We've got a rental firm that runs 1/10 touring and off-road cars on its own tracks, and they're fed up with steering servos dying. Their customers hit kerbs all day, drive through puddles, and the staff rinse the cars afterwards. I want us to make a low-profile brushless steering servo for them, about 5,000 a year. When a gear strips, someone at the track should be able to change it in 15 minutes without disturbing any wiring. Parts and assembly should come in under 55 euros.

It has to hold 7.5 kg on their 20 mm horn (15 kg cm), with a peak of 1.62 N m for a few seconds at 8.4 V, and 0.43 N m all day. Unloaded it should turn at 1,200 degrees a second, with 90 degrees of travel each way from centre. Power is 6 to 8.4 V from the receiver, 6 A at most, through the usual three-way plug at 2.54 mm pitch. The horns are the standard 25-tooth, 5.9 mm kind with an M3 screw, and the cars already have a servo saver.

The cars are fixed, so fit them: M4 screws on 48 x 10 mm, on posts 20 mm high that stand 42 mm apart. The posts have a notch at the foot for the lead, 10 mm wide and 12 mm high. Nothing may touch the chassis floor. Keep it within 22 mm wide and 30 mm from underside to top, not counting the spline, and under 65 g.

**Design reasoning**

**Four stages under 30 mm**

1,200 degrees a second is 200 rpm. A 17 mm inner-rotor motor runs at about 37,000 rpm on 8.4 V, so I need roughly 185:1. Three equal stages would need 5.7:1 each. With a nine-tooth pinion of module 0.4, the last wheel would have 51 teeth and measure 20.8 mm over its tips; two 0.8 mm walls make that 22.4 mm, over the width limit. If that wheel keeps 42 teeth, the one before it needs about 57 of module 0.3 and, at 17.4 mm over the tips, runs into the output's hub. I take four stages: 20/9 × 44/10 × 44/11 × 42/9 = 182.5. That gives 37,000 / 182.5 = 203 rpm, or 1,216 degrees a second.

The motor gives 2.1 mN m per ampere. If meshes and pins pass 75 %, 6 A × 2.1 × 182.5 × 0.75 = 1.72 N m, which the controller limits to 1.62. The same sum at 1.5 A gives 0.43 N m.

Laying the motor on its side saves nothing. It is 17 mm across and 17.3 long with its Hall board, and it would need a bevel pair. So it stands upright at one end, the output stands at the other, and all axes are parallel. Nor can every gear sit above the motor. The last wheel needs a 5 mm face, and lifting it from z 16 to z 21.3 would make a 26 mm case 31.3 mm high. It runs beside the motor boss instead, above a deck at z 15.5, and only the thinner gears pass over the boss.

The case is 41 × 20 × 26 mm, with a 1 mm crown round the output. The boss's full round would end at x −19.9, outside the cover's cavity at −19.6, so a hollow cuts its end back and opens a window on the motor can.

**Where the stall load goes**

At 1.62 N m the last mesh carries 1,620 / 8.4 = 193 N along the pitch circle, 205 N along the tooth pressure line. The horn adds 1,620 / 20 = 81 N, at worst at the spline's end. The output bearings are 6.95 mm apart between centres. With both forces in their worst directions, the lower one sees 251 N and the upper one 186 N. I choose a 6 × 12 × 3 bearing below (static rating 295 N) and a 6 × 10 × 2.5 above (218 N). The lower one sits inside the wheel's underside, on a hollow spigot of the deck, so it adds no height.

With mesh losses, gear 3 carries about 0.37 N m and gear 2 about 0.10. Force over face times module is 206 / (5 × 0.4) = 103 MPa at pinion 3 and 61 / (1.6 × 0.3) = 127 MPa at wheel 3. A form factor near 3 takes the second to about 380 MPa, which rules out plastic and soft brass. All gears are 16MnCr5 with a thin hard case. A profile shift of 0.5 thickens the rims of pinions 1 to 3: pinion 1 keeps 0.51 mm between bore and tooth root, against 0.36 unshifted. I estimate 550 MPa at the worst root, still to be tested.

Gear 3 turns on a 1.5 mm hardened dowel. Held only at its foot, that pin would see 219 N × 3.0 mm / 0.331 mm³ = 1,980 MPa from the last mesh alone. With its top in the cover it sees about half. So the top cover is part of the gearbox, and an open servo may be turned only without load. Gears 1 and 2 run on short pins in the boss roof. That roof is only 1.1 mm thick, so these pins get a 2.5 mm foot and a collar.

The controller stops at 90 degrees. At 95 a lug under the wheel meets the end of a track in the deck. At stall that is 235 N on 1.4 mm², or 168 MPa, which 6061-T6 bears, as it yields at about 276. I leave the kerb blows to the cars' servo savers and add no slip clutch. That holds only if they give way below 1.62 × 295 / 251 = 1.9 N m, the bearings' limit. I have yet to ask the buyer; if they don't, the servo needs a clutch.

**Metal, heat and the 55 euros**

At 1.5 A the winding makes 1.5² × 1.35 = 3.0 W. A plastic case would hold that in, so all three case parts are aluminium, black anodised, with three cooling grooves round the middle one. Die casting would need three tools, and it would still leave the bearing and pin seats to be machined to a position of 0.025 mm. At 5,000 a year I mill the parts from 6061-T6, each in two settings, with the close seats cut from one zero.

The pinions are hobbed apart from their wheels, because a hob can't run out against a larger wheel. The teeth of pinions 1 to 3 continue as turned-down stubs, pressed into a broached star in each wheel. The output is different: wheel, stop lug, shaft, spline and keyed socket are one piece. Turned from 18 mm bar it would be mostly chips, with the lug and socket still to cut, so I have it metal injection moulded, then hob the wheel and grind the bearing seats.

The price also settles the position sensor. A magnetic one wouldn't wear, but it needs a magnet in a steel shaft and a second small board. I take a bought conductive-plastic potentiometer. Its D-shaft passes up through the spigot into a moulded acetal coupling that fits one way only. Motor, bearings, dowel, screws and O-rings are bought too.

**Changing a gear without touching a wire**

Four long screws through the whole stack would be simple, but taking them out would also free the bottom cover and its seal. Each cover therefore has its own four M2 screws, in threads that are blind from both ends with 2.4 mm of solid metal between them. Each seam has a 0.6 mm O-ring squeezed to 0.48, every cover screw has its own small ring, and another seals the shaft.

The three pins are pressed in first. Then the motor goes in from below with its pinion on; at 3.48 mm over the tips, this passes the 4 mm pilot hole. Potentiometer and board follow. The three-core lead leaves through a rubber grommet in the output end. Three phase wires, five Hall wires and three sensor wires are soldered on the board's underside, and are long enough for it to swing out. Then the bottom is closed, and a gear change leaves it so, unless it's the motor pinion.

From above go the output, a PTFE shim, gear 3, gear 1, gear 2, the upper bearing, the shaft O-ring and the cover. For service the order reverses. The upper bearing overhangs wheel 3, so it slides on both its seats and comes off by hand. I lay the servo out in this open state, with the cover and its screws beside it, because that is what the track staff will see.

**Against the brief**

- Peak 1.62 N m, and 7.5 kg at 20 mm (1.47 N m): to be tested at 8.4 V, above all the 75 % efficiency and the tooth roots. By calculation both hold if at least 1,620 / (6 × 2.1 × 182.5) = 70 % gets through, with bearing margins of only about 17 %, but only for 2 s, so the few seconds are missed. Before release the controller must cut back later; how long plug and winding bear 6 A has to be tested first, and may call for better contacts or a motor with more copper. At 6 V only 6 × 6 / 8.4 = 4.3 A flow, which gives 1.23 N m or 6.3 kg: missed there. More reduction would cost speed, so before release I ask the buyer: how low does the voltage in the cars go, and would the force and speed left there do? If not, I need another motor. The model has neither change yet: it still has the cut-back after 2 s and the present motor.
- 0.43 N m all day: to be tested. At 1.5 A it takes the full 75 %; with less, I need a stronger motor. Some 0.0048 m² of surface must shed 3 W; at 15 W/m²K, which needs moving air, it runs 42 K above the air. Above 80 °C the controller allows no more than these 1.5 A, and at 100 °C it switches off.
- 1,200 degrees a second: 1,216 by calculation at 8.4 V, to be tested. It is missed below 8.4 × 1,200 / 1,216 = 8.3 V, and at 6 V only 1,216 × 6 / 8.4 = 869 are left: part of the same question to the buyer.
- Travel: met, 90 degrees each way. The hard stops at 95 bear the stall torque; a hit at full speed is to be tested.
- Supply: 6 to 8.4 V is met. At stall the winding alone would pass 8.4 / 1.35 = 6.2 A, and a sudden reversal could draw 12 A, so the 6 A rest on the controller's current limit, which is to be tested. Six amperes is also the plug's peak rating; it carries 3 A continuously, so the controller drops to 1.5 A after 2 s of stall.
- Horn and plug: met, 25 teeth on 5.9 mm with an M3 thread, and three ways at 2.54 mm.
- Mount: not shown. Even 7 mm cap heads without washers have nothing to spare, since the body starts 3.5 mm from the screws' centres, and knurled ones reach 7.2 mm. The top cover needs a hollow beside each head. The body is 41 mm long between the posts, the grommet stands 1.2 mm out, 0.7 mm of it in the notch, and the underside hangs 2.5 mm above the floor.
- Width and height: met, 20 mm and 27 mm over the crown.
- Mass: met on paper. I aim at 52 g; adding up the parts gives nearer 56.
- Rain and rinsing: to be tested, above all where the bottom O-ring crosses the grommet, and between the lead's cores.
- Gear change in 15 minutes: to be timed. No wire is touched, except for the motor pinion. There it's missed: the pinion is bonded on, and the motor only comes out below, wires and all. Before release it must be made to draw off from above.
- 55 euros: not costed; parts and assembly need quotes before release. Milling without casting tools, the one-piece output, the potentiometer and the bought parts serve it.

Two more weak spots stay open. The rim behind the motor is only 0.35 mm thick, so the bare middle case needs care in handling; if trial parts bend, the case must grow about 0.3 mm there, below the ears, where 0.5 mm is free before the post. The motor can't move inwards, as only 0.3 mm of metal parts its bore from pinion 3's recess. And the potentiometer wears, so its life in rental use needs a test; if it's too short, the magnetic sensor must replace it.

design.py (build123d, millimetres) builds the pieces and their assembly, and ends with product, the parts list, where each made piece names the folder of its shop programs. Its other words: bodies: what moves as one, the first standing still; joins: how the copies of a body hold; joints: a tree, each at 0 in the pose drawn; lifts_off: kept on by its weight, or free to be pulled out; stops: copies that meet at the end of a range; couples: gears, screws, belts and cables; cables: drawn only; order: each copy with the way it comes from, and how far; show: about six seconds of the product at work; beside: lies by the product; yearly: how many are made in a year; spec: the ratings, loads, sizes and flows of such a product; drives: what moves each axis; tools: tool points with their payload; tolerances: datums, sizes and fits that matter, by piece. Part 1 of 2:

FILE: design.py
"""Low-profile brushless steering servo, 15 kg cm, standing open with its top cover taken off."""
import math

from build123d import *


# ---- Case outline. The three case parts share one origin: the middle of the footprint, under the bottom cover.
CASE_L, CASE_W, CASE_R, CASE_H = 41, 20, 2, 26
SCREW_X, SCREW_Y = 18.2, 7.8
CORNERS = [(SCREW_X, SCREW_Y), (-SCREW_X, SCREW_Y), (-SCREW_X, -SCREW_Y), (SCREW_X, -SCREW_Y)]
M2, M2_DRILL, M2_CLEAR, M2_PITCH = 2, 1.6, 2.2, 0.4
M16, M16_DRILL, M16_CLEAR, M16_PITCH = 1.6, 1.25, 1.7, 0.35
EDGE_BREAK, SEAT_BEVEL = 0.15, 0.3

# ---- Both seams: a rim on the middle case, a lip on the cover, and an O-ring squeezed between lip and shoulder
RIM_INSET, RIM_H, RIM_R, LIP_PLAY = 0.7, 1.1, 1.5, 0.02
SEAL_CORD, SEAL_GAP = 0.6, 0.48
SCREW_CORD, SCREW_SEAL_BORE, SCREW_SEAL_GAP = 0.4, 3, 0.32  # the corner screws lie inside the rim, so each has its own O-ring

# ---- Middle case
BASE_Z, DECK_Z = 2.7, 15.5
LOW_SHOULDER_Z, HIGH_SHOULDER_Z = BASE_Z + RIM_H, DECK_Z - RIM_H
GROOVES, GROOVE_Z, GROOVE_PITCH, GROOVE_H, GROOVE_DEPTH, GROOVE_BEVEL = 3, 6.4, 2, 0.8, 0.55, 0.4
BOSS_X, BOSS_D, BOSS_W, BOSS_Z = -10.5, 18.8, 18.2, 21.1
BOSS_END_X, BOSS_END_R = -18.2, 20  # the hollow cut across its end
BOSS_SCALLOP_D = 5.3  # clears pinion 3
CORNER_MOUTH = 2.3
CORNER_THREAD, CORNER_DRILL_DEPTH, LOW_CORNER_MOUTH = 4.5, 5.2, 2.1  # blind from both ends, so that no water passes the seams
BAY_X0, BAY_X1, BAY_W, BAY_R, BAY_Z, POCKET_X0 = -4.5, 19.2, 17.4, 2.2, 10, 2.4  # electronics bay
LEDGE_W, COLUMN_R = 0.6, 1.7  # seat of the board, and the metal round the screws
TRACK_R, TRACK_W, TRACK_DEPTH, TRACK_CORNER_R = 6.85, 2.7, 1.2, 0.55  # track of the stop lug
SPIGOT_STEP_D, SPIGOT_SHORT = 7.4, 0.1  # the lower bearing slides onto it

# ---- Bottom cover
RELIEF, RELIEF_H, RELIEF_R = 4.4, 1.4, 2.1
FLOOR, TRAY_L, TRAY_W, TRAY_R = 0.8, 39, 18, 1.6
BOTTOM_SCREW_L, BOTTOM_HEAD_D, BOTTOM_SINK_D = 5, 3.5, 3.6  # precision screw, JCIS 10-70
SHEET_L, SHEET_W, SHEET_R, SHEET_T = 30, 17, 2, 0.2  # insulating sheet

# ---- Top cover
EAR_L, EAR_Z, EAR_T = 54.5, 17.5, 2.5
MOUNT_X, MOUNT_Y, MOUNT_D, MOUNT_MOUTH = 24, 5, 4.3, 2.8  # standard servo mount, 48 x 10
ROOM_L, ROOM_W, ROOM_R, ROOM_END_D = 39.2, 18.4, 2.1, 19
GEAR_ROOM, END_FLOAT, SHAFT_FLOAT = 0.2, 0.1, 0.1
TOP_SEAT_Z, TOP_SCREW_L, TOP_BEVEL = 23.9, 12, 0.4
CROWN_D, CROWN_Z = 15, 27
SHAFT_HOLE_D, SHAFT_SEAL_BORE, SHAFT_SEAL_ROOM = 6.2, 7.2, 0.85
SEAL_RAMP, SEAL_RAMP_ANGLE = 0.25, 30  # its mouth is wider than the stretched O-ring

# ---- Gears: (module, teeth, profile shift). 20/9 x 44/10 x 44/11 x 42/9 = 182.5 to 1
# The large shift thickens the pinions' rims round their bores; their tips are turned down to TIP_SHIFT, to keep a land
SHIFT, MOTOR_SHIFT, TIP_SHIFT, BACKLASH, PRESSURE_ANGLE = 0.5, 0.3, 0.35, 0.012, 20
MOTOR_PINION = (0.3, 9, MOTOR_SHIFT)
WHEEL_1 = (0.3, 20, -MOTOR_SHIFT)
PINION_1, WHEEL_2 = (0.3, 10, SHIFT), (0.3, 44, -SHIFT)
PINION_2, WHEEL_3 = (0.3, 11, SHIFT), WHEEL_2
PINION_3, OUTPUT_WHEEL = (0.4, 9, SHIFT), (0.4, 42, -SHIFT)
WHEEL_1_FACE, WHEEL_2_FACE, WHEEL_3_FACE, OUTPUT_FACE = 1.4, 1.1, 1.6, 5
PINION_1_FACE, PINION_2_FACE, PINION_3_FACE, MOTOR_PINION_FACE = 1.6, 1.9, 5.7, 1.7
# Turned-down teeth key each pinion into its wheel: the stubs end above the pitch circle, the wheel's keys below it, clear of the hob's root fillets
STUB_ADDENDUM, KEY_DEDENDUM, STUB_PRESS, STUB_PLAY = 0.5, 0.25, 0.01, 0.01  # the first two in modules
PIN_D, PIN_PRESS, PIN_BORE = 1.5, 0.01, 1.52
LONG_SEAT_D, SHORT_SEAT_D, PIN_SEAT_Z = 1.51, 1.54, 25.3  # in the top cover: the stiff short pins have room, and so has the longest dowel
AXIS_POSITION, RIM_PLACE, DATUM_AT = 0.025, 0.012, (16, 8.8)  # tolerances of middle case and top cover, and a point where they seat
SHORT_PIN_TOP_Z, LONG_PIN_L, LONG_PIN_DEPTH = 25.2, 12, 2.8
PIN_FOOT_D, PIN_FOOT_L, FOOT_PRESS, COLLAR_D, COLLAR_T = 2.5, 1, 0.02, 3.2, 0.2  # seat the short pins in the thin roof of the boss
SHIM_D, SHIM_BORE, SHIM_T = 2.5, 1.6, 0.2  # under gear 3
LEAD_IN = 0.1
SLIP, RUN = 0.02, 0.03  # clearance of a pilot, and of a shaft in its bush

# ---- Output shaft
OUTPUT_X, OUTPUT_Z, OUTPUT_TOP_Z, OUTPUT_BEVEL = 10.8, 16, 30.9, 0.2
TRAVEL, STOP_ANGLE = 90, 95  # the controller's limit, and the stop beyond it: from full speed the motor brakes in 3 degrees
HUB_D, HUB_H, HUB_FILLET, SEAL_LAND, SHAFT_CORD = 6.4, 2.2, 0.5, 0.9, 0.7
SPLINE_TEETH, SPLINE_D, SPLINE_ROOT_D, SPLINE_TIP, SPLINE_GAP, SPLINE_BEVEL = 25, 5.9, 5.35, 0.1, 0.06, 0.35  # standard 25T servo spline, V teeth
M3, M3_DRILL, HORN_THREAD, HORN_DRILL_DEPTH, HORN_MOUTH = 3, 2.5, 5.5, 6.5, 3.2
BEARING_ID, BEARING_OD, BEARING_W, RING_WALL, BALL_D, BALLS = 6, 10, 2.5, 0.45, 1.2, 10  # MR106, open
LOWER_OD, LOWER_W, LOWER_RING_WALL, LOWER_BALL_D, LOWER_BALLS = 12, 3, 0.85, 1.6, 9  # MR126, open: carries the last mesh, 250 N at stall
CAGE_W, CAGE_LAP = 0.5, 0.25
TIGHT, SEAT_PLAY, JOURNAL_PLAY = 0.008, 0.01, 0.005  # only the lower bearing's outer ring is pressed; the other three rings slide on
RING_RELIEF_D, RING_RELIEF = 10.4, 0.2  # shoulders touch one ring only
SOCKET_D, SOCKET_FLAT, SOCKET_DEPTH, COUPLING_H, COUPLING_PRESS = 4.2, 3.7, 3, 2.8, 0.04
COUPLING_PLAY, RIB_R, RIB_BITE, RIB_Y = 0.1, 0.2, 0.02, 0.6
STOP_ID, STOP_OD, STOP_W, STOP_PROUD, STOP_FILLET = 12.4, 15.2, 3.6, 1.5, 0.3  # stop lug under the wheel

# ---- Motor
MOTOR_X, MOTOR_D, MOTOR_PLAY, MOTOR_Z = -10.9, 17, 0.1, 20
MOTOR_L, HALL_BOARD_D, HALL_BOARD_T = 16.5, 15, 0.8
MOTOR_PILOT_D, MOTOR_PILOT_H, MOTOR_SHAFT_D, MOTOR_SHAFT_FLAT, MOTOR_SHAFT_L = 4, 0.7, 1, 0.9, 2.8
MAGNET_D, MAGNET_L, AIR_GAP, MOTOR_CAP, BOND_GAP = 7, 11, 0.25, 2.5, 0.03
MOTOR_SCREW_R, MOTOR_SCREW_ANGLE, MOTOR_SINK_D = 5.7, 57, 2.6
MOTOR_SCREW_L, MOTOR_HEAD_D = 3, 2.4  # small-head precision screw, JCIS 10-70

# ---- Potentiometer, board and lead
POT_W, POT_H, POT_R, POT_PLAY, POT_EAR_Y, POT_EAR_W, POT_EAR_T = 9, 3.5, 1.5, 0.15, 6.2, 3.2, 0.6
POT_BUSH_D, POT_BUSH_H, POT_SHAFT_D, POT_FLAT, POT_THREAD, POT_DRILL_DEPTH = 4, 4, 2.5, 2, 2.9, 3.5
POT_PIN_X, POT_PIN_PITCH, POT_PIN_D, POT_PIN_L = 1.5, 1.6, 0.6, 0.8
WIPER_D, WIPER_T = 6.8, 1
BOARD_Z, BOARD_T, BOARD_X1, BOARD_R, BOARD_PLAY, BOARD_MOTOR_GAP = 3.6, 1, 18.2, 0.8, 0.1, 0.5
LEAD_D, LEAD_CORES, LEAD_BEND_R, LEAD_BACK_Y, LEAD_TURN_X = 1.2, 3, 5.5, 15, 0.5
SLOT_W, SLOT_Z, GROMMET_LAP, GROMMET_IN, GROMMET_OUT = 5.6, 6.6, 0.8, 0.8, 1.2
GROMMET_SQUEEZE, GROMMET_HOLE = 0.2, 1  # pressed by the slot, and gripping each core
PLUG_L, PLUG_W, PLUG_T, PLUG_PITCH, PLUG_X = 14, 7.8, 2.6, 2.54, 5  # three-way RC receiver plug
PLUG_BEVEL, PLUG_KEY, PLUG_SOCKET = 0.5, 0.8, 1
PHASE_WIRE_D, SIGNAL_WIRE_D, WIRE_LOOP_X, WIRE_Z = 0.8, 0.5, 1, 2.1
LEAD_PAD_X, LEAD_PAD_PITCH, POT_PAD_X, POT_PAD_Y = 16, 1.5, 12.4, (-7.4, -6.2, -5)
PHASE_PAD_X, PHASE_PAD_Y, PHASE_WIRE_Y = (1.2, 5.1, 9), -6.9, (-6, -4.5, -3)
HALL_PAD_X, HALL_PAD_Y = 0, (2.2, 3.2, 4.2, 5.2, 6.2)

# ---- Open for service, the top cover lies beside the servo with its screws in it. COVER_ON closes the servo, as it is sold and run
COVER_ON = False
COVER_AT, COVER_TURN = (-75, -3), 90

FOOT = (Align.CENTER, Align.CENTER, Align.MIN)
HEAD = (Align.CENTER, Align.CENTER, Align.MAX)
OVER = (180, 0, 0)


def polar(radius, angle, centre=(0, 0)):
    return centre[0] + radius * math.cos(math.radians(angle)), centre[1] + radius * math.sin(math.radians(angle))


def bearing_of(a, b):
    return math.degrees(math.atan2(b[1] - a[1], b[0] - a[0]))


def tip_d(gear):
    module, teeth, shift = gear
    return module * (teeth + 2 + 2 * min(shift, TIP_SHIFT))


def stub_d(pinion):
    return pinion[0] * (pinion[1] + 2 * STUB_ADDENDUM)


def key_d(pinion):
    return pinion[0] * (pinion[1] - 2 * KEY_DEDENDUM)


def centres(pinion, wheel):
    return pinion[0] * (pinion[1] + wheel[1]) / 2


def apex(a, from_a, b, from_b):
    """The point at these distances from a and b, left of the line from a to b."""
    base = math.dist(a, b)
    return polar(from_a, bearing_of(a, b) + math.degrees(math.acos((from_a**2 + base**2 - from_b**2) / (2 * from_a * base))), a)


def meshing(wheel, wheel_at, wheel_turn, pinion, pinion_at):
    """The turn of a pinion that puts its teeth in the gaps of the wheel."""
    line = bearing_of(wheel_at, pinion_at)
    return line + 180 - (180 - (line - wheel_turn) * wheel[1]) / pinion[1]


# ---- The gear train in plan and in height
PIN_2_ANGLE = 193.5
MOTOR_AT, OUTPUT_AT = (MOTOR_X, 0), (OUTPUT_X, 0)
PIN_3_AT = (OUTPUT_X - centres(PINION_3, OUTPUT_WHEEL), 0)
PIN_2_AT = polar(centres(PINION_2, WHEEL_3), PIN_2_ANGLE, PIN_3_AT)
PIN_1_AT = apex(MOTOR_AT, centres(MOTOR_PINION, WHEEL_1), PIN_2_AT, centres(PINION_1, WHEEL_2))
TURN_3 = meshing(OUTPUT_WHEEL, OUTPUT_AT, 0, PINION_3, PIN_3_AT)
TURN_2 = meshing(WHEEL_3, PIN_3_AT, TURN_3, PINION_2, PIN_2_AT)
TURN_1 = meshing(WHEEL_2, PIN_2_AT, TURN_2, PINION_1, PIN_1_AT)
TURN_MOTOR = meshing(WHEEL_1, PIN_1_AT, TURN_1, MOTOR_PINION, MOTOR_AT)
GEAR_Z, GEAR_3_Z = BOSS_Z + COLLAR_T, DECK_Z + SHIM_T
WHEEL_2_Z, WHEEL_3_Z = GEAR_Z + PINION_2_FACE, GEAR_3_Z + PINION_3_FACE
MOTOR_PINION_Z = MOTOR_Z + MOTOR_SHAFT_L - MOTOR_PINION_FACE
LONG_PIN_Z = DECK_Z - LONG_PIN_DEPTH
UPPER_BEARING_Z = OUTPUT_Z + OUTPUT_FACE + HUB_H
SEAL_Z = UPPER_BEARING_Z + BEARING_W
COVER_SEAT_Z = SEAL_Z + SHAFT_FLOAT
SPLINE_Z = SEAL_Z + SEAL_LAND
SOCKET_Z = OUTPUT_Z + LOWER_W + RING_RELIEF
SPIGOT_Z = OUTPUT_Z + LOWER_W - SPIGOT_SHORT
SPIGOT_D, JOURNAL_D, COVER_SEAT_D, WHEEL_SEAT_D = BEARING_ID - SEAT_PLAY, BEARING_ID - JOURNAL_PLAY, BEARING_OD + SEAT_PLAY, LOWER_OD - TIGHT
SEAL_FLARE = SEAL_RAMP * math.tan(math.radians(SEAL_RAMP_ANGLE))
MOTOR_SCREWS = [polar(MOTOR_SCREW_R, MOTOR_SCREW_ANGLE + side, MOTOR_AT) for side in (0, 180)]
POT_SCREWS = [(OUTPUT_X, side * POT_EAR_Y) for side in (1, -1)]
MOUNTS = [(sx * MOUNT_X, sy * MOUNT_Y) for sx in (1, -1) for sy in (1, -1)]
LEDGE_Z = BOARD_Z + BOARD_T
LEAD_Z = LEDGE_Z + LEAD_D / 2
BOTTOM_LIP_Z, TOP_LIP_Z = LOW_SHOULDER_Z - SEAL_GAP, HIGH_SHOULDER_Z + SEAL_GAP
ROOM_Z, HIGH_ROOM_Z = WHEEL_3_Z + WHEEL_3_FACE + END_FLOAT, WHEEL_2_Z + WHEEL_2_FACE + END_FLOAT
PIN_SEATS = [(PIN_1_AT, HIGH_ROOM_Z, SHORT_SEAT_D), (PIN_2_AT, HIGH_ROOM_Z, SHORT_SEAT_D), (PIN_3_AT, ROOM_Z, LONG_SEAT_D)]  # place, mouth and diameter
MOTOR_BACK_Z = MOTOR_Z - MOTOR_L - HALL_BOARD_T


# ---------------------------------------------------------------- outlines
def tooth_outline(gear, outside=None, inside=None, thinner=BACKLASH):
    """Involute spur teeth, one of them on +x; outside and inside are other diameters for their tips and roots."""
    module, teeth, shift = gear
    alpha, pitch_r = math.radians(PRESSURE_ANGLE), module * teeth / 2
    base_r, root_r, tip_r = pitch_r * math.cos(alpha), (inside or module * (teeth + 2 * shift - 2.5)) / 2, (outside or tip_d(gear)) / 2
    thickness = module * (math.pi / 2 + 2 * shift * math.tan(alpha)) - thinner

    def flank(r, side):
        roll = math.acos(min(base_r / r, 1))
        return polar(r, side * math.degrees(thickness / (2 * pitch_r) + math.tan(alpha) - alpha - math.tan(roll) + roll))

    start_r, step = max(base_r, root_r), 360 / teeth
    with BuildLine() as tooth:
        for side in (-1, 1):
            ThreePointArc(*(flank(r, side) for r in (start_r, (start_r + tip_r) / 2, tip_r)))
            if start_r > root_r:
                Line(flank(root_r, side), flank(start_r, side))
        ThreePointArc(flank(tip_r, -1), (tip_r, 0), flank(tip_r, 1))
        ThreePointArc(flank(root_r, 1), polar(root_r, step / 2), polar(root_r, step + bearing_of((0, 0), flank(root_r, -1))))
    with BuildSketch() as outline:
        make_face([edge.rotate(Axis.Z, k * step) for k in range(teeth) for edge in tooth.edges()])
    return outline.sketch


def star_outline(pinion):
    """The broached hole of a wheel: lightly tight on the tips of the pinion's stubs, just free on their flanks, which carry the torque."""
    return tooth_outline(pinion, stub_d(pinion) - STUB_PRESS, key_d(pinion), BACKLASH - STUB_PLAY)


def spline_outline():
    step, tip, gap = 360 / SPLINE_TEETH, math.degrees(SPLINE_TIP / SPLINE_D), math.degrees(SPLINE_GAP / SPLINE_ROOT_D)
    tooth = ((SPLINE_ROOT_D, gap - step / 2), (SPLINE_D, -tip), (SPLINE_D, tip), (SPLINE_ROOT_D, step / 2 - gap))
    with BuildSketch() as outline:
        Polygon(*[polar(d / 2, k * step + angle) for k in range(SPLINE_TEETH) for d, angle in tooth], align=None)
    return outline.sketch


def flatted_outline(d, across, oversize=0.0):
    """A round with one flat, towards +x."""
    with BuildSketch() as outline:
        Circle((d + oversize) / 2)
        with Locations((across - (d - oversize) / 2, 0)):
            Rectangle(d, d, align=(Align.MIN, Align.CENTER), mode=Mode.SUBTRACT)
    return outline.sketch


def case_outline(inset=0.0):
    with BuildSketch() as outline:
        RectangleRounded(CASE_L - 2 * inset, CASE_W - 2 * inset, CASE_R - inset)
    return outline.sketch


def rim_outline(play=0.0):
    with BuildSketch() as outline:
        RectangleRounded(CASE_L - 2 * (RIM_INSET - play), CASE_W - 2 * (RIM_INSET - play), RIM_R + play)
    return outline.sketch


def corner_blocks(size, radius):
    """Four squares that reach size into the corners of the case."""
    with BuildSketch() as outline:
        with GridLocations(CASE_L, CASE_W, 2, 2):
            RectangleRounded(2 * size, 2 * size, radius)
    return outline.sketch


def sharp_corners(sketch):
    """The vertices of a sketch at which its outline has a kink."""
    def kinked(vertex):
        a, b = (e.tangent_at(Vector(vertex)) for e in sketch.edges() if vertex in e.vertices())
        return abs(a.dot(b)) < 0.999
    return [v for v in sketch.vertices() if kinked(v)]


def boss_outline():
    with BuildSketch() as outline:
        with Locations((BOSS_X, 0)):
            Circle(BOSS_D / 2)
        Rectangle(CASE_L, BOSS_W, mode=Mode.INTERSECT)
        with Locations((BOSS_END_X - BOSS_END_R, 0)):
            Circle(BOSS_END_R, mode=Mode.SUBTRACT)
        with Locations(PIN_3_AT):
            Circle(BOSS_SCALLOP_D / 2, mode=Mode.SUBTRACT)
    return outline.sketch


def bay_outline(width):
    """The electronics bay: from the motor to the end wall, its corners cut off round the two screws."""
    diagonal = SCREW_X + SCREW_Y - COLUMN_R * math.sqrt(2)
    half = [(BAY_X0, width / 2), (diagonal - width / 2, width / 2), (BAY_X1, diagonal - BAY_X1)]
    with BuildSketch() as outline:
        Polygon(*[(x, -y) for x, y in half], *half[::-1], align=None)
        fillet(outline.vertices(), BAY_R)
    return outline.sketch


def sensor_pocket_outline():
    """Room for the potentiometer, widened towards the motor to save weight."""
    with BuildSketch() as outline:
        with Locations((POCKET_X0, 0)):
            RectangleRounded(BAY_X1 - POCKET_X0, POT_W + 2 * POT_PLAY, BAY_R, align=(Align.MIN, Align.CENTER))
            RectangleRounded(OUTPUT_X - COLUMN_R - POCKET_X0, BAY_W - 2 * LEDGE_W, BAY_R, align=(Align.MIN, Align.CENTER))
    return outline.sketch


def board_outline():
    with BuildSketch() as outline:
        add(bay_outline(BAY_W))
        offset(amount=-BOARD_PLAY)
        with Locations((BOARD_X1, 0)):
            Rectangle(CASE_L, CASE_W, align=(Align.MAX, Align.CENTER), mode=Mode.INTERSECT)
        with Locations(MOTOR_AT):
            Circle(MOTOR_D / 2 + BOARD_MOTOR_GAP, mode=Mode.SUBTRACT)
        fillet(sharp_corners(outline.sketch), BOARD_R)
    return outline.sketch


def track_outline():
    """Its flat ends meet the flanks of the stop lug face to face."""
    point = (OUTPUT_X - STOP_W / 2 / math.sin(math.radians(STOP_ANGLE)), 0)
    with BuildSketch() as outline:
        with Locations(OUTPUT_AT):
            Circle(TRACK_R + TRACK_W / 2)
            Circle(TRACK_R - TRACK_W / 2, mode=Mode.SUBTRACT)
        Polygon(point, *[polar(CASE_W, angle, point) for angle in (STOP_ANGLE, 180, -STOP_ANGLE)], align=None, mode=Mode.SUBTRACT)
        fillet(sharp_corners(outline.sketch), TRACK_CORNER_R)
    return outline.sketch


def tray_outline():
    with BuildSketch() as outline:
        Rectangle(TRAY_L, TRAY_W)
        add(corner_blocks(RELIEF + FLOOR, RELIEF_R + FLOOR / 2), mode=Mode.SUBTRACT)
        fillet(sharp_corners(outline.sketch), TRAY_R)
    return outline.sketch


def ear_outline():
    with BuildSketch() as outline:
        RectangleRounded(EAR_L, CASE_W, CASE_R)
        with Locations(*MOUNTS):
            Circle(MOUNT_D / 2, mode=Mode.SUBTRACT)
        with GridLocations(EAR_L, 2 * MOUNT_Y, 2, 2):
            Rectangle(EAR_L - 2 * MOUNT_X, MOUNT_MOUTH, mode=Mode.SUBTRACT)
    return outline.sketch


def room_outline():
    with BuildSketch() as outline:
        SlotCenterToCenter(-2 * BOSS_X, ROOM_END_D)
        Rectangle(ROOM_L, ROOM_W, mode=Mode.INTERSECT)
        fillet(outline.vertices(), ROOM_R)
    return outline.sketch


def high_room_outline():
    with BuildSketch() as outline:
        for at, wheel in ((PIN_1_AT, WHEEL_1), (PIN_2_AT, WHEEL_2)):
            with Locations(at):
                Circle(tip_d(wheel) / 2 + GEAR_ROOM)
    return outline.sketch


def roof_outline():
    with BuildSketch() as outline:
        add(case_outline())
        add(corner_blocks(RELIEF, RELIEF_R), mode=Mode.SUBTRACT)
    return outline.sketch


# ---------------------------------------------------------------- case
def make_middle_case():
    with BuildPart() as case:
        extrude(Plane.XY.offset(LOW_SHOULDER_Z) * case_outline(), HIGH_SHOULDER_Z - LOW_SHOULDER_Z)
        chamfer(case.edges().filter_by(Plane.XY), EDGE_BREAK)
        for z in (GROOVE_Z + k * GROOVE_PITCH for k in range(GROOVES)):  # cooling grooves, the lower lip bevelled
            with BuildSketch(Plane.XY.offset(z)):
                add(case_outline())
                add(case_outline(GROOVE_DEPTH), mode=Mode.SUBTRACT)
            extrude(amount=GROOVE_H, mode=Mode.SUBTRACT)
            lip = case.faces().filter_by(Plane.XY).filter_by_position(Axis.Z, z - LEAD_IN, z + LEAD_IN)[0]
            chamfer(lip.outer_wire().edges(), GROOVE_BEVEL)
        extrude(Plane.XY.offset(BASE_Z) * rim_outline(), DECK_Z - BASE_Z)
        chamfer(case.edges().group_by(Axis.Z)[0] + case.edges().group_by(Axis.Z)[-1], EDGE_BREAK)  # lead-ins for the covers
        extrude(Plane.XY.offset(DECK_Z) * boss_outline(), BOSS_Z - DECK_Z)
        chamfer(case.edges().group_by(Axis.Z)[-1], LEAD_IN)
        with Locations((*OUTPUT_AT, DECK_Z)):  # spigot of the lower bearing
            Cylinder(SPIGOT_STEP_D / 2, OUTPUT_Z - DECK_Z, align=FOOT)
            Cylinder(SPIGOT_D / 2, SPIGOT_Z - DECK_Z, align=FOOT)
        chamfer(case.edges().filter_by_position(Axis.Z, SPIGOT_Z - LEAD_IN, SPIGOT_Z + LEAD_IN).filter_by(GeomType.CIRCLE), SEAT_BEVEL)
        extrude(Plane.XY.offset(DECK_Z) * track_outline(), -TRACK_DEPTH, dir=(0, 0, 1), mode=Mode.SUBTRACT)
        with Locations((*MOTOR_AT, MOTOR_Z)):  # the bore breaks through the hollow end of the boss as a window
            Cylinder((MOTOR_D + MOTOR_PLAY) / 2, MOTOR_Z, align=HEAD, mode=Mode.SUBTRACT)
        extrude(bay_outline(BAY_W), LEDGE_Z, dir=(0, 0, 1), mode=Mode.SUBTRACT)
        extrude(bay_outline(BAY_W - 2 * LEDGE_W), BAY_Z, dir=(0, 0, 1), mode=Mode.SUBTRACT)
        extrude(Plane.XY.offset(BAY_Z) * sensor_pocket_outline(), POT_H, dir=(0, 0, 1), mode=Mode.SUBTRACT)
        with Locations((CASE_L / 2, 0, SLOT_Z)):  # slot of the grommet
            Box(2 * CASE_R, SLOT_W, SLOT_Z, align=HEAD, mode=Mode.SUBTRACT)
        with Locations((*OUTPUT_AT, SPIGOT_Z)):
            Hole(POT_BUSH_D / 2, SPIGOT_Z - BAY_Z)
        with Locations((*MOTOR_AT, BOSS_Z)):
            Hole(MOTOR_PILOT_D / 2, BOSS_Z - DECK_Z)
        with Locations((*PIN_1_AT, BOSS_Z), (*PIN_2_AT, BOSS_Z)):
            CounterSinkHole(PIN_FOOT_D / 2, (PIN_FOOT_D + LEAD_IN) / 2, BOSS_Z - DECK_Z, 90)
        with Locations((*PIN_3_AT, DECK_Z)):
            CounterSinkHole((PIN_D - PIN_PRESS) / 2, (PIN_D + LEAD_IN) / 2, LONG_PIN_DEPTH, 90)
        with Locations(*[(*at, BOSS_Z) for at in MOTOR_SCREWS]):
            CounterSinkHole(M16_CLEAR / 2, MOTOR_SINK_D / 2, BOSS_Z - DECK_Z, 90)
        with Locations(*[(*at, BAY_Z) for at in POT_SCREWS]):
            Cylinder(M16 / 2, POT_THREAD, align=FOOT, mode=Mode.SUBTRACT)
            Cylinder(M16_DRILL / 2, POT_DRILL_DEPTH, align=FOOT, mode=Mode.SUBTRACT)
        for z, turn, mouth in ((DECK_Z, (0, 0, 0), CORNER_MOUTH), (BASE_Z, OVER, LOW_CORNER_MOUTH)):
            with Locations(*[Location((*at, z), turn) for at in CORNERS]):
                Hole(M2_DRILL / 2, CORNER_DRILL_DEPTH)
                CounterSinkHole(M2 / 2, mouth / 2, CORNER_THREAD, 90)
    return case.part


def make_bottom_cover():
    with BuildPart() as cover:
        extrude(case_outline(), BOTTOM_LIP_Z)
        extrude(corner_blocks(RELIEF, RELIEF_R), RELIEF_H, mode=Mode.SUBTRACT)
        extrude(Plane.XY.offset(BASE_Z) * rim_outline(LIP_PLAY), RIM_H, mode=Mode.SUBTRACT)
        chamfer(cover.faces().sort_by(Axis.Z)[-1].inner_wires()[0].edges(), LEAD_IN)
        extrude(Plane.XY.offset(FLOOR) * tray_outline(), BASE_Z, dir=(0, 0, 1), mode=Mode.SUBTRACT)
        with Locations(*[Location((*at, RELIEF_H), OVER) for at in CORNERS]):
            CounterSinkHole(M2_CLEAR / 2, BOTTOM_SINK_D / 2, BASE_Z, 90)
        with Locations(*[(*at, BASE_Z) for at in CORNERS]):
            Hole(SCREW_SEAL_BORE / 2, SCREW_SEAL_GAP)
    return cover.part


def make_top_cover():
    """Carries the ears, the upper bearing, the shaft seal and the tops of the three pins. Going on, it is guided by the boss,
    then by the bearing, the pins and the rim, each through a lead-in wider than the play of the one before"""
    with BuildPart() as cover:
        extrude(Plane.XY.offset(TOP_LIP_Z) * case_outline(), TOP_SEAT_Z - TOP_LIP_Z)
        extrude(Plane.XY.offset(EAR_Z) * ear_outline(), EAR_T, dir=(0, 0, 1))
        extrude(Plane.XY.offset(TOP_SEAT_Z) * roof_outline(), CASE_H - TOP_SEAT_Z, dir=(0, 0, 1))
        chamfer(cover.edges().group_by(Axis.Z)[-1], TOP_BEVEL)
        with Locations((*OUTPUT_AT, CASE_H)):
            Cylinder(CROWN_D / 2, CROWN_Z - CASE_H, align=FOOT)
        chamfer(cover.edges().group_by(Axis.Z)[-1], TOP_BEVEL)
        extrude(rim_outline(LIP_PLAY), DECK_Z, mode=Mode.SUBTRACT)
        chamfer(cover.faces().sort_by(Axis.Z)[0].inner_wires()[0].edges(), LEAD_IN)
        extrude(room_outline(), ROOM_Z, dir=(0, 0, 1), mode=Mode.SUBTRACT)
        extrude(Plane.XY.offset(ROOM_Z) * high_room_outline(), HIGH_ROOM_Z - ROOM_Z, dir=(0, 0, 1), mode=Mode.SUBTRACT)
        for d, z in ((COVER_SEAT_D, COVER_SEAT_Z), (SHAFT_SEAL_BORE, SEAL_Z + SHAFT_SEAL_ROOM), (SHAFT_HOLE_D, CROWN_Z)):
            with Locations(OUTPUT_AT):
                Cylinder(d / 2, z, align=FOOT, mode=Mode.SUBTRACT)
        for d, z, flare, length in ((COVER_SEAT_D, ROOM_Z, SEAT_BEVEL, SEAT_BEVEL), (SHAFT_SEAL_BORE, COVER_SEAT_Z, SEAL_FLARE, SEAL_RAMP)):
            with Locations((*OUTPUT_AT, z)):
                Cone(d / 2 + flare, d / 2, length, align=FOOT, mode=Mode.SUBTRACT)
        for at, mouth, d in PIN_SEATS:
            with Locations(Location((*at, mouth), OVER)):
                CounterSinkHole(d / 2, d / 2 + LEAD_IN, PIN_SEAT_Z - mouth, 90)
        with Locations(*[(*at, TOP_SEAT_Z) for at in CORNERS]):
            CounterBoreHole(M2_CLEAR / 2, SCREW_SEAL_BORE / 2, SCREW_SEAL_GAP, TOP_SEAT_Z - DECK_Z)
    return cover.part


def make_insulating_sheet():
    with BuildPart() as sheet:
        with BuildSketch():
            RectangleRounded(SHEET_L, SHEET_W, SHEET_R)
        extrude(amount=SHEET_T)
    return sheet.part


def make_grommet():
    """Straddles the end wall, and carries the step of the rim across the slot. Drawn at its free size"""
    low, high = LOW_SHOULDER_Z - LEAD_Z, SLOT_Z - LEAD_Z
    wall = CASE_L / 2 - BAY_X1
    with BuildPart() as grommet:
        with Locations((0, 0, low)):
            Box(wall, SLOT_W + 2 * GROMMET_SQUEEZE, high - low + GROMMET_SQUEEZE, align=(Align.MIN, Align.CENTER, Align.MIN))
            Box(wall - RIM_INSET, SLOT_W + 2 * GROMMET_SQUEEZE, RIM_H, align=(Align.MIN, Align.CENTER, Align.MAX))
        with Locations((0, 0, low - RIM_H)):
            Box(GROMMET_IN, SLOT_W + 2 * GROMMET_LAP, high - low + RIM_H + GROMMET_LAP, align=(Align.MAX, Align.CENTER, Align.MIN))
        with Locations((wall, 0, low)):
            Box(GROMMET_OUT, SLOT_W + 2 * GROMMET_LAP, high - low + GROMMET_LAP, align=(Align.MIN, Align.CENTER, Align.MIN))
        with BuildSketch(Plane.YZ):
            with GridLocations(LEAD_D, 0, LEAD_CORES, 1):
                Circle(GROMMET_HOLE / 2)
        extrude(amount=SLOT_W, both=True, mode=Mode.SUBTRACT)
    return grommet.part


def make_control_board():
    with BuildPart() as board:
        extrude(board_outline(), BOARD_T, dir=(0, 0, 1))
    return board.part


# ---------------------------------------------------------------- gears
def edge_wedge(d, z, size):
    """The section that a turned chamfer takes off the top edge of teeth."""
    with BuildSketch() as wedge:
        Polygon((d / 2 - size, z), (d / 2 + size, z - 2 * size), (d / 2 + size, z), align=None)
    return Plane.XZ * wedge.sketch


def stub_pinion(gear, face, stub_l):
    """A pinion that stands on z = 0, with the stubs for its wheel on top."""
    with BuildPart() as pinion:
        extrude(tooth_outline(gear), face, dir=(0, 0, 1))
        extrude(tooth_outline(gear, stub_d(gear)), face + stub_l, dir=(0, 0, 1))
        revolve(edge_wedge(stub_d(gear), face + stub_l, LEAD_IN), Axis.Z, mode=Mode.SUBTRACT)
        Hole(PIN_BORE / 2)
    return pinion.part


def star_wheel(gear, face, pinion):
    """The pinion enters from the top, through a countersink."""
    with BuildPart() as wheel:
        extrude(tooth_outline(gear), face, dir=(0, 0, 1))
        extrude(star_outline(pinion), face, dir=(0, 0, 1), mode=Mode.SUBTRACT)
        with Locations((0, 0, face)):
            CounterSinkHole(PIN_D / 2, (stub_d(pinion) + LEAD_IN) / 2, face, 90)
    return wheel.part


def make_motor_pinion():
    """The flat of the motor's shaft drives it, and retaining compound keeps it on"""
    with BuildPart() as pinion:
        extrude(tooth_outline(MOTOR_PINION), MOTOR_PINION_FACE, dir=(0, 0, 1))
        extrude(flatted_outline(MOTOR_SHAFT_D, MOTOR_SHAFT_FLAT, BOND_GAP), MOTOR_PINION_FACE, dir=(0, 0, 1), mode=Mode.SUBTRACT)
    return pinion.part


def make_pinion_1():
    return stub_pinion(PINION_1, PINION_1_FACE, WHEEL_1_FACE)


def make_pinion_2():
    return stub_pinion(PINION_2, PINION_2_FACE, WHEEL_2_FACE)


def make_pinion_3():
    return stub_pinion(PINION_3, PINION_3_FACE, WHEEL_3_FACE)


def make_wheel_1():
    return star_wheel(WHEEL_1, WHEEL_1_FACE, PINION_1)


def make_wheel_2():
    return star_wheel(WHEEL_2, WHEEL_2_FACE, PINION_2)


def make_wheel_3():
    return star_wheel(WHEEL_3, WHEEL_3_FACE, PINION_3)


def make_short_pin():
    """Axle of gears 1 and 2, on the underside of its collar. The collar stops the press, sets the pin square and carries the gear."""
    with BuildPart() as pin:
        Cylinder((PIN_FOOT_D + FOOT_PRESS) / 2, PIN_FOOT_L, align=HEAD)
        Cylinder(COLLAR_D / 2, COLLAR_T, align=FOOT)
        Cylinder(PIN_D / 2, SHORT_PIN_TOP_Z - BOSS_Z, align=FOOT)
        chamfer(pin.edges().group_by(Axis.Z)[0] + pin.edges().group_by(Axis.Z)[-1], LEAD_IN)
    return pin.part


def stop_lug():
    """A piece of a ring with two flat flanks, filleted into the wheel"""
    with BuildPart() as lug:
        with BuildSketch(Plane.YZ) as side:
            Rectangle(STOP_W, STOP_PROUD, align=(Align.CENTER, Align.MAX))
            Rectangle(2 * STOP_W, STOP_PROUD, align=(Align.CENTER, Align.MIN))
            fillet([v for v in side.vertices() if abs(v.Y) < LEAD_IN and abs(v.X) < STOP_W - LEAD_IN], STOP_FILLET)
        extrude(amount=STOP_OD)
        Cylinder(STOP_OD / 2, STOP_PROUD, align=HEAD, mode=Mode.INTERSECT)
        Hole(STOP_ID / 2)
    return lug.part


def make_output_gear():
    """Wheel, stop lug, hub, journal and spline in one piece, on the wheel's underside."""
    top, spline = OUTPUT_TOP_Z - OUTPUT_Z, SPLINE_Z - OUTPUT_Z
    with BuildPart() as gear:
        extrude(tooth_outline(OUTPUT_WHEEL), OUTPUT_FACE, dir=(0, 0, 1))
        revolve(edge_wedge(tip_d(OUTPUT_WHEEL), OUTPUT_FACE, OUTPUT_BEVEL), Axis.Z, mode=Mode.SUBTRACT)
        Cylinder(HUB_D / 2, OUTPUT_FACE + HUB_H, align=FOOT)
        fillet([e for e in gear.edges().filter_by(GeomType.CIRCLE) if e.is_closed and abs(e.center().Z - OUTPUT_FACE) < LEAD_IN], HUB_FILLET)
        Cylinder(JOURNAL_D / 2, spline, align=FOOT)
        extrude(Plane.XY.offset(spline) * spline_outline(), top - spline, dir=(0, 0, 1))
        revolve(edge_wedge(SPLINE_D, top, SPLINE_BEVEL), Axis.Z, mode=Mode.SUBTRACT)  # lead-in for the horn
        with Locations((0, 0, top)):
            CounterSinkHole(M3 / 2, HORN_MOUTH / 2, HORN_THREAD, 90)
            Hole(M3_DRILL / 2, HORN_DRILL_DEPTH)
        for d, depth in ((WHEEL_SEAT_D, LOWER_W), (RING_RELIEF_D, LOWER_W + RING_RELIEF)):
            Cylinder(d / 2, depth, align=FOOT, mode=Mode.SUBTRACT)
        extrude(flatted_outline(SOCKET_D, SOCKET_FLAT), SOCKET_Z - OUTPUT_Z + SOCKET_DEPTH, dir=(0, 0, 1), mode=Mode.SUBTRACT)
        Cone(LOWER_OD / 2 + EDGE_BREAK, LOWER_OD / 2 - EDGE_BREAK, 2 * EDGE_BREAK, align=FOOT, mode=Mode.SUBTRACT)
        add(stop_lug())
    return gear.part


def make_sensor_coupling():
    """One flat outside and one inside key the potentiometer to the output in one way only. It is pressed into the gear on the bench;
    three crush ribs take up the play on the potentiometer's shaft, and slide on with about 20 N"""
    flat_x, stand_off = POT_FLAT - POT_SHAFT_D / 2, RIB_R - RIB_BITE
    with BuildPart() as coupling:
        extrude(flatted_outline(SOCKET_D, SOCKET_FLAT, COUPLING_PRESS), COUPLING_H, dir=(0, 0, 1))
        chamfer(coupling.edges().group_by(Axis.Z)[-1], SEAT_BEVEL)
        with BuildSketch():
            add(flatted_outline(POT_SHAFT_D, POT_FLAT, COUPLING_PLAY))
            with Locations((flat_x + stand_off, RIB_Y), (flat_x + stand_off, -RIB_Y), (-POT_SHAFT_D / 2 - stand_off, 0)):
                Circle(RIB_R, mode=Mode.SUBTRACT)
        extrude(amount=COUPLING_H, mode=Mode.SUBTRACT)
        with BuildSketch():  # lead-in
            add(flatted_outline(POT_SHAFT_D, POT_FLAT, 2 * SEAT_BEVEL))
        with BuildSketch(Plane.XY.offset(2 * SEAT_BEVEL)):
            add(flatted_outline(POT_SHAFT_D, POT_FLAT, -COUPLING_PLAY))
        loft(ruled=True, mode=Mode.SUBTRACT)
    return coupling.part


# ---------------------------------------------------------------- bought parts
def make_motor_stator():
    """Can, end caps, winding and Hall board, on the mounting face."""
    with BuildPart() as stator:
        Cylinder(MOTOR_D / 2, MOTOR_L, align=HEAD)
        chamfer(stator.edges().filter_by(GeomType.CIRCLE), EDGE_BREAK)
        Cylinder(HALL_BOARD_D / 2, MOTOR_L + HALL_BOARD_T, align=HEAD)
        Cylinder((MOTOR_PILOT_D - SLIP) / 2, MOTOR_PILOT_H, align=FOOT)
        with Locations((0, 0, -MOTOR_CAP + AIR_GAP)):
            Cylinder(MAGNET_D / 2 + AIR_GAP, MAGNET_L + 2 * AIR_GAP, align=HEAD, mode=Mode.SUBTRACT)
        with Locations((0, 0, MOTOR_PILOT_H)):
            Hole((MOTOR_SHAFT_D + RUN) / 2, MOTOR_L + LEAD_IN)
        with PolarLocations(MOTOR_SCREW_R, 2, MOTOR_SCREW_ANGLE):
            Hole(M16 / 2, MOTOR_SCREW_L)
    return stator.part


def make_motor_rotor():
    with BuildPart() as rotor:
        with Locations((0, 0, MOTOR_SHAFT_L - MOTOR_PINION_FACE)):
            Cylinder(MOTOR_SHAFT_D / 2, MOTOR_L, align=HEAD)
        extrude(Plane.XY.offset(MOTOR_SHAFT_L) * flatted_outline(MOTOR_SHAFT_D, MOTOR_SHAFT_FLAT), MOTOR_PINION_FACE, dir=(0, 0, -1))
        with Locations((0, 0, -MOTOR_CAP)):
            Cylinder(MAGNET_D / 2, MAGNET_L, align=HEAD)
    return rotor.part


def make_potentiometer_body():
    """Stands on the upper face of its ears."""
    with BuildPart() as body:
        with BuildSketch(Plane.XY.offset(-POT_EAR_T)):
            RectangleRounded(POT_W, POT_W, POT_R)
        extrude(amount=POT_H + POT_EAR_T - LEAD_IN)
        with BuildSketch():
            SlotCenterToCenter(2 * POT_EAR_Y, POT_EAR_W, rotation=90)
            with GridLocations(0, 2 * POT_EAR_Y, 1, 2):
                Circle(M16_CLEAR / 2, mode=Mode.SUBTRACT)
        extrude(amount=-POT_EAR_T)
        Cylinder((POT_BUSH_D - RUN) / 2, POT_H + POT_BUSH_H, align=FOOT)
        with Locations((0, 0, POT_EAR_T)):
            Cylinder((POT_SHAFT_D + RUN) / 2, POT_H + POT_BUSH_H, align=FOOT, mode=Mode.SUBTRACT)
            Cylinder(WIPER_D / 2 + LEAD_IN, WIPER_T + 2 * LEAD_IN, align=FOOT, mode=Mode.SUBTRACT)
        with Locations((POT_PIN_X, 0, -POT_EAR_T)):
            with GridLocations(0, POT_PIN_PITCH, 1, 3):
                Cylinder(POT_PIN_D / 2, POT_PIN_L, align=HEAD)
    return body.part


def make_potentiometer_shaft():
    key = SOCKET_Z - BAY_Z
    with BuildPart() as shaft:
        with Locations((0, 0, POT_EAR_T + LEAD_IN)):
            Cylinder(WIPER_D / 2, WIPER_T, align=FOOT)  # wiper carrier
            Cylinder(POT_SHAFT_D / 2, key - POT_EAR_T - LEAD_IN, align=FOOT)
        extrude(Plane.XY.offset(key) * flatted_outline(POT_SHAFT_D, POT_FLAT), COUPLING_H, dir=(0, 0, 1))
        chamfer(shaft.edges().group_by(Axis.Z)[-1], EDGE_BREAK)
    return shaft.part


def outer_ring(outside, width, wall, ball_d):
    with BuildPart() as ring:
        Cylinder(outside / 2, width, align=FOOT)
        chamfer(ring.edges().filter_by(GeomType.CIRCLE), EDGE_BREAK)
        Hole(outside / 2 - wall)
        with Locations((0, 0, width / 2)):
            Torus((BEARING_ID + outside) / 4, (ball_d + SLIP) / 2, mode=Mode.SUBTRACT)
    return ring.part


def inner_ring(outside, width, wall, ball_d, balls):
    """With the balls and their crown cage."""
    pitch_r = (BEARING_ID + outside) / 4
    with BuildPart() as ring:
        with BuildSketch():
            Circle(BEARING_ID / 2 + wall)
            Circle(BEARING_ID / 2, mode=Mode.SUBTRACT)
        extrude(amount=width)
        with Locations((0, 0, width / 2)):
            with PolarLocations(pitch_r, balls):
                Sphere(ball_d / 2)
        with BuildSketch(Plane.XY.offset(width - LEAD_IN)):
            Circle(pitch_r + CAGE_W / 2)
            Circle(pitch_r - CAGE_W / 2, mode=Mode.SUBTRACT)
        extrude(amount=-(width - ball_d) / 2 - CAGE_LAP)
    return ring.part


def make_bearing_outer_ring():
    return outer_ring(BEARING_OD, BEARING_W, RING_WALL, BALL_D)


def make_bearing_inner_ring():
    return inner_ring(BEARING_OD, BEARING_W, RING_WALL, BALL_D, BALLS)


def make_lower_bearing_outer_ring():
    return outer_ring(LOWER_OD, LOWER_W, LOWER_RING_WALL, LOWER_BALL_D)


def make_lower_bearing_inner_ring():
    return inner_ring(LOWER_OD, LOWER_W, LOWER_RING_WALL, LOWER_BALL_D, LOWER_BALLS)


def make_long_pin():
    with BuildPart() as pin:
        Cylinder(PIN_D / 2, LONG_PIN_L, align=FOOT)
        chamfer(pin.edges().filter_by(GeomType.CIRCLE), EDGE_BREAK)
    return pin.part


def make_thrust_shim():
    with BuildPart() as shim:
        Cylinder(SHIM_D / 2, SHIM_T, align=FOOT)
        Hole(SHIM_BORE / 2)
    return shim.part


def make_shaft_seal():
    with BuildPart() as ring:
        Torus((BEARING_ID + SHAFT_CORD) / 2, SHAFT_CORD / 2)
    return ring.part


def make_screw_seal():
    with BuildPart() as ring:
        Torus((M2 + SCREW_CORD) / 2, SCREW_CORD / 2)
    return ring.part


def make_case_seal():
    """An O-ring, as it lies stretched round a rim."""
    with BuildPart() as ring:
        extrude(rim_outline(SEAL_CORD), SEAL_CORD / 2, both=True)
        extrude(rim_outline(), SEAL_CORD / 2, both=True, mode=Mode.SUBTRACT)
        fillet(ring.edges().filter_by(Plane.XY), 0.45 * SEAL_CORD)
    return ring.part


def cross_recess(top, span, depth):
    with BuildPart() as recess:
        with Locations((0, 0, top)):
            Box(span, span / 4, depth, align=HEAD)
            Box(span / 4, span, depth, align=HEAD)
    return recess.part


def countersunk_screw(d, length, head_d):
    with BuildPart() as screw:
        Cylinder(d / 2, length, align=HEAD)
        chamfer(screw.edges().group_by(Axis.Z)[0], d / 10)
        Cone(d / 2, head_d / 2, (head_d - d) / 2, align=HEAD)
        add(cross_recess(0, 0.55 * head_d, d / 3), mode=Mode.SUBTRACT)
    return screw.part


def make_motor_screw():
    return countersunk_screw(M16, MOTOR_SCREW_L, MOTOR_HEAD_D)


def make_bottom_screw():
    return countersunk_screw(M2, BOTTOM_SCREW_L, BOTTOM_HEAD_D)


def make_sensor_screw():
    head_d, head_h, length = 3.2, 1.3, 3  # ISO 7045 M1.6 x 3
    with BuildPart() as screw:
        Cylinder(head_d / 2, head_h, align=FOOT)
        fillet(screw.edges().group_by(Axis.Z)[-1], head_h / 2)
        Cylinder(M16 / 2, length, align=HEAD)
        add(cross_recess(head_h, 0.55 * head_d, head_h / 2), mode=Mode.SUBTRACT)
    return screw.part

def make_top_screw():
    head_d, key = 3.8, 1.5  # ISO 4762 M2
    with BuildPart() as screw:
        Cylinder(head_d / 2, M2, align=FOOT)
        chamfer(screw.edges().group_by(Axis.Z)[-1], EDGE_BREAK)
        Cylinder(M2 / 2, TOP_SCREW_L, align=HEAD)
        with BuildSketch(Plane.XY.offset(M2)):
            RegularPolygon(key / 2, 6, major_radius=False)
        extrude(amount=-M2 / 2, mode=Mode.SUBTRACT)
    return screw.part


def make_plug():
    """Three sockets at 2.54 mm and a key rib; it starts where the lead enters."""
    with BuildPart() as plug:
        Box(PLUG_L, PLUG_W, PLUG_T, align=(Align.MIN, Align.CENTER, Align.MIN))
        chamfer(plug.edges().filter_by(Axis.X).group_by(Axis.Z)[-1], PLUG_BEVEL)
        with Locations((PLUG_L, PLUG_W / 2, 0)):
            Box(PLUG_L / 2, 2 * PLUG_KEY, PLUG_KEY, align=(Align.MAX, Align.CENTER, Align.MIN))
        with BuildSketch(Plane.YZ.offset(PLUG_L)):
            with Locations((0, PLUG_T / 2)):
                with GridLocations(PLUG_PITCH, 0, LEAD_CORES, 1):
                    Rectangle(PLUG_SOCKET, PLUG_SOCKET)
        extrude(amount=-PLUG_L / 2, mode=Mode.SUBTRACT)
    return plug.part


# ---------------------------------------------------------------- assembly
PLUG_Y = LEAD_BACK_Y + 2 * LEAD_BEND_R
COVER = Location() if COVER_ON else Location((*COVER_AT, -TOP_LIP_Z), COVER_TURN)
TOP_SCREW_Z = TOP_SEAT_Z if COVER_ON else TOP_LIP_Z + TOP_SCREW_L
TOP_SEAL_Z = HIGH_SHOULDER_Z + (SEAL_GAP if COVER_ON else SEAL_CORD) / 2

if __name__ == "__main__":
    case_seal, screw_seal, short_pin = make_case_seal(), make_screw_seal(), make_short_pin()
    motor_screw, sensor_screw, bottom_screw, top_screw = make_motor_screw(), make_sensor_screw(), make_bottom_screw(), make_top_screw()
    bottom_seals = [Location((*at, BASE_Z - SCREW_SEAL_GAP / 2)) for at in CORNERS]
    top_seals = [COVER * Location((*at, TOP_SEAT_Z - SCREW_SEAL_GAP / 2)) for at in CORNERS]
    assembly = Compound(children=[
        Location() * make_middle_case(),  # Middle case-1
        Location() * make_bottom_cover(),  # Bottom cover-1
        Location((0, 0, FLOOR)) * make_insulating_sheet(),  # Insulating sheet-1
        Location((0, 0, LOW_SHOULDER_Z - SEAL_GAP / 2)) * case_seal,  # Case seal-1
        Location((0, 0, TOP_SEAL_Z)) * case_seal,  # Case seal-2
        *[Location((*at, RELIEF_H + (BOTTOM_SINK_D - BOTTOM_HEAD_D) / 2), OVER) * bottom_screw for at in CORNERS],  # Bottom screw
        Location((*MOTOR_AT, MOTOR_Z)) * make_motor_stator(),  # Motor stator-1
        Location((*MOTOR_AT, MOTOR_Z), TURN_MOTOR) * make_motor_rotor(),  # Motor rotor-1
        *[Location((*at, BOSS_Z - (MOTOR_SINK_D - MOTOR_HEAD_D) / 2)) * motor_screw for at in MOTOR_SCREWS],  # Motor screw
        Location((*MOTOR_AT, MOTOR_PINION_Z), TURN_MOTOR) * make_motor_pinion(),  # Motor pinion-1
        *[Location((*at, BOSS_Z)) * short_pin for at in (PIN_1_AT, PIN_2_AT)],  # Short pin
        Location((*PIN_3_AT, LONG_PIN_Z)) * make_long_pin(),  # Long pin-1
        Location((*PIN_3_AT, DECK_Z)) * make_thrust_shim(),  # Thrust shim-1
        Location((*PIN_1_AT, GEAR_Z), TURN_1) * make_wheel_1(),  # Wheel 1-1
        Location((*PIN_1_AT, GEAR_Z + WHEEL_1_FACE + PINION_1_FACE), (180, 0, -TURN_1)) * make_pinion_1(),  # Pinion 1-1
        Location((*PIN_2_AT, WHEEL_2_Z + WHEEL_2_FACE), (180, 0, -TURN_2)) * make_wheel_2(),  # Wheel 2-1
        Location((*PIN_2_AT, GEAR_Z), TURN_2) * make_pinion_2(),  # Pinion 2-1
        Location((*PIN_3_AT, WHEEL_3_Z + WHEEL_3_FACE), (180, 0, -TURN_3)) * make_wheel_3(),  # Wheel 3-1
        Location((*PIN_3_AT, GEAR_3_Z), TURN_3) * make_pinion_3(),  # Pinion 3-1
        Location((*OUTPUT_AT, OUTPUT_Z)) * make_output_gear(),  # Output gear-1
        Location((*OUTPUT_AT, OUTPUT_Z)) * make_lower_bearing_outer_ring(),  # Lower bearing outer ring-1
        Location((*OUTPUT_AT, OUTPUT_Z)) * make_lower_bearing_inner_ring(),  # Lower bearing inner ring-1
        Location((*OUTPUT_AT, UPPER_BEARING_Z)) * make_bearing_outer_ring(),  # Bearing outer ring-1
        Location((*OUTPUT_AT, UPPER_BEARING_Z)) * make_bearing_inner_ring(),  # Bearing inner ring-1
        Location((*OUTPUT_AT, SEAL_Z + SHAFT_CORD / 2)) * make_shaft_seal(),  # Shaft seal-1
        Location((*OUTPUT_AT, SOCKET_Z + SOCKET_DEPTH - COUPLING_H)) * make_sensor_coupling(),  # Sensor coupling-1
        Location((*OUTPUT_AT, BAY_Z)) * make_potentiometer_body(),  # Potentiometer body-1
        Location((*OUTPUT_AT, BAY_Z)) * make_potentiometer_shaft(),  # Potentiometer shaft-1
        *[Location((*at, BAY_Z - POT_EAR_T), OVER) * sensor_screw for at in POT_SCREWS],  # Sensor screw
        Location((0, 0, BOARD_Z)) * make_control_board(),  # Control board-1
        Location((BAY_X1, 0, LEAD_Z)) * make_grommet(),  # Grommet-1
        Location((PLUG_X, PLUG_Y, 0)) * make_plug(),  # Plug-1
        COVER * make_top_cover(),  # Top cover-1
        *[COVER * Location((*at, TOP_SCREW_Z)) * top_screw for at in CORNERS],  # Top screw
        *[place * screw_seal for place in (*bottom_seals, *top_seals)],  # Screw seal
    ])

UP, DOWN, EAST, WEST, NORTH = [0, 0, 1], [0, 0, -1], [1, 0, 0], [-1, 0, 0], [0, 1, 0]


def wire(d, colour, way):
    return {"d": d, "finish": f"{colour} plastic", "through": [["frame", at, along] for at, along in way]}


def lead_core(k):
    """One core of the 80 mm lead: from its pad through the grommet, round the back of the case to the plug."""
    side, out, low = k * LEAD_D, CASE_L / 2 + GROMMET_OUT, PLUG_T / 2
    way = [([LEAD_PAD_X, k * LEAD_PAD_PITCH, LEAD_Z], EAST), ([BAY_X1 - GROMMET_IN, side, LEAD_Z], EAST), ([out, side, LEAD_Z], EAST),
           ([out + LEAD_BEND_R - side, LEAD_BEND_R, LEAD_Z], NORTH), ([out + LEAD_BEND_R - side, LEAD_BACK_Y - LEAD_BEND_R, LEAD_Z], NORTH),
           ([out, LEAD_BACK_Y - side, LEAD_Z], WEST), ([LEAD_TURN_X, LEAD_BACK_Y - side, low], WEST),
           ([LEAD_TURN_X - LEAD_BEND_R - side, LEAD_BACK_Y + LEAD_BEND_R, low], NORTH), ([LEAD_TURN_X, PLUG_Y + side, low], EAST),
           ([PLUG_X, PLUG_Y + k * (LEAD_D + PLUG_PITCH) / 2, low], EAST)]
    return wire(LEAD_D, "black", way)


def motor_wire(y, pad, d, colour):
    """From the far side of the motor's back, under the wall of the bay, to its pad; the board swings out on these wires."""
    start = MOTOR_X - math.sqrt((HALL_BOARD_D / 2 - 1) ** 2 - y**2)
    return wire(d, colour, [([start, y, MOTOR_BACK_Z - d / 2], EAST), ([pad[0] - 7 * d, y, WIRE_Z], EAST), ([*pad, BOARD_Z - d / 2], EAST)])


def sensor_wire(k, pad_y, colour):
    """From a pin of the potentiometer to its hole in the board, in a loop that lets the board swing out."""
    y, bend, high = k * POT_PIN_PITCH, 3 * SIGNAL_WIRE_D, BAY_Z - POT_EAR_T - SIGNAL_WIRE_D / 2 - LEAD_IN
    low = high - 2 * bend
    return wire(SIGNAL_WIRE_D, colour, [([OUTPUT_X + POT_PIN_X - POT_PIN_D / 2, y, high], WEST), ([WIRE_LOOP_X, y, high], WEST), ([WIRE_LOOP_X - bend, y, high - bend], DOWN),
                                        ([WIRE_LOOP_X, y, low], EAST), ([POT_PAD_X - bend, pad_y, low], EAST), ([POT_PAD_X, pad_y, low - bend], DOWN)])


def thread(d, pitch, start, end, male=False):
    return {"male": male, "d": d, "pitch": pitch, "from": list(start), "to": list(end)}


def gear_joint(name, at, z):
    return {"name": name, "type": "hinge", "on": "frame", "moves": name, "at": [*at, z], "axis": UP}


def stage(follows, drive, pinion, wheel, between):
    return {"follows": follows, "drive": drive, "ratio": -wheel[1] / pinion[1], "between": between}


def put(copies, side, travel):
    return {"put": copies, "from": side, "travel": travel}


def located(seat_d, seat_z, pins, rim_play):
    """The close sizes by which top cover and middle case meet. Datums: the deck, the seat of the output's bearing, the seat of the long pin."""
    seat, x, y, z = [OUTPUT_X, seat_d / 2, seat_z], CASE_L / 2 - RIM_INSET + rim_play, CASE_W / 2 - RIM_INSET + rim_play, (TOP_LIP_Z + DECK_Z) / 2
    return {"general": "ISO 2768-mK", "datums": [[*DATUM_AT, DECK_Z], seat, pins[-1]],
            "features": [*({"at": at, "position": AXIS_POSITION} for at in (seat, *pins)),
                         *({"at": [*at, z], "place": RIM_PLACE} for at in ((x, 0), (-x, 0), (0, y), (0, -y)))]}


def numbered(name, count):
    return [f"{name}-{k + 1}" for k in range(count)]


MOTOR = "brushless inner-rotor motor 17 x 17 with Hall sensors, 8.4 V 1.5 A continuous, 12.6 mNm at its 6 A stall, 1.35 ohm, 37000 rpm"
POTENTIOMETER = "servo potentiometer 5k, conductive plastic, 9 mm, D shaft, 220 degrees"
BEARING = "open chrome steel ball bearing MR106 6x10x2.5, C0 218 N"
LOWER_BEARING = "open chrome steel ball bearing MR126 6x12x3, C0 295 N"
BOTTOM_SEALS, TOP_SEALS = numbered("Screw seal", 8)[:4], numbered("Screw seal", 8)[4:]
ALUMINIUM, STEEL = "aluminium 6061-T6", "case-hardening steel 16MnCr5"

product = {
    "name": "Low-profile brushless servo",
    "yearly": 5000,
    "pieces": {
        "Middle case": {"folder": "middle_case", "material": ALUMINIUM, "finish": "black anodised"},
        "Bottom cover": {"folder": "bottom_cover", "material": ALUMINIUM, "finish": "black anodised"},
        "Top cover": {"folder": "top_cover", "material": ALUMINIUM, "finish": "black anodised"},
        "Motor pinion": {"folder": "motor_pinion", "material": STEEL, "finish": "steel"},
        "Pinion 1": {"folder": "pinion_1", "material": STEEL, "finish": "steel"},
        "Pinion 2": {"folder": "pinion_2", "material": STEEL, "finish": "steel"},
        "Pinion 3": {"folder": "pinion_3", "material": STEEL, "finish": "steel"},
        "Wheel 1": {"folder": "wheel_1", "material": STEEL, "finish": "steel"},
        "Wheel 2": {"folder": "wheel_2", "material": STEEL, "finish": "steel"},
        "Wheel 3": {"folder": "wheel_3", "material": STEEL, "finish": "steel"},
        "Output gear": {"folder": "output_gear", "material": STEEL, "finish": "nickel"},
        "Short pin": {"folder": "short_pin", "material": STEEL, "finish": "steel"},
        "Sensor coupling": {"folder": "sensor_coupling", "material": "acetal (POM)", "finish": "white plastic"},
        "Control board": {"folder": "control_board", "material": "FR4", "finish": "green plastic"},
        "Insulating sheet": {"folder": "insulating_sheet", "material": "PET", "finish": "white plastic"},
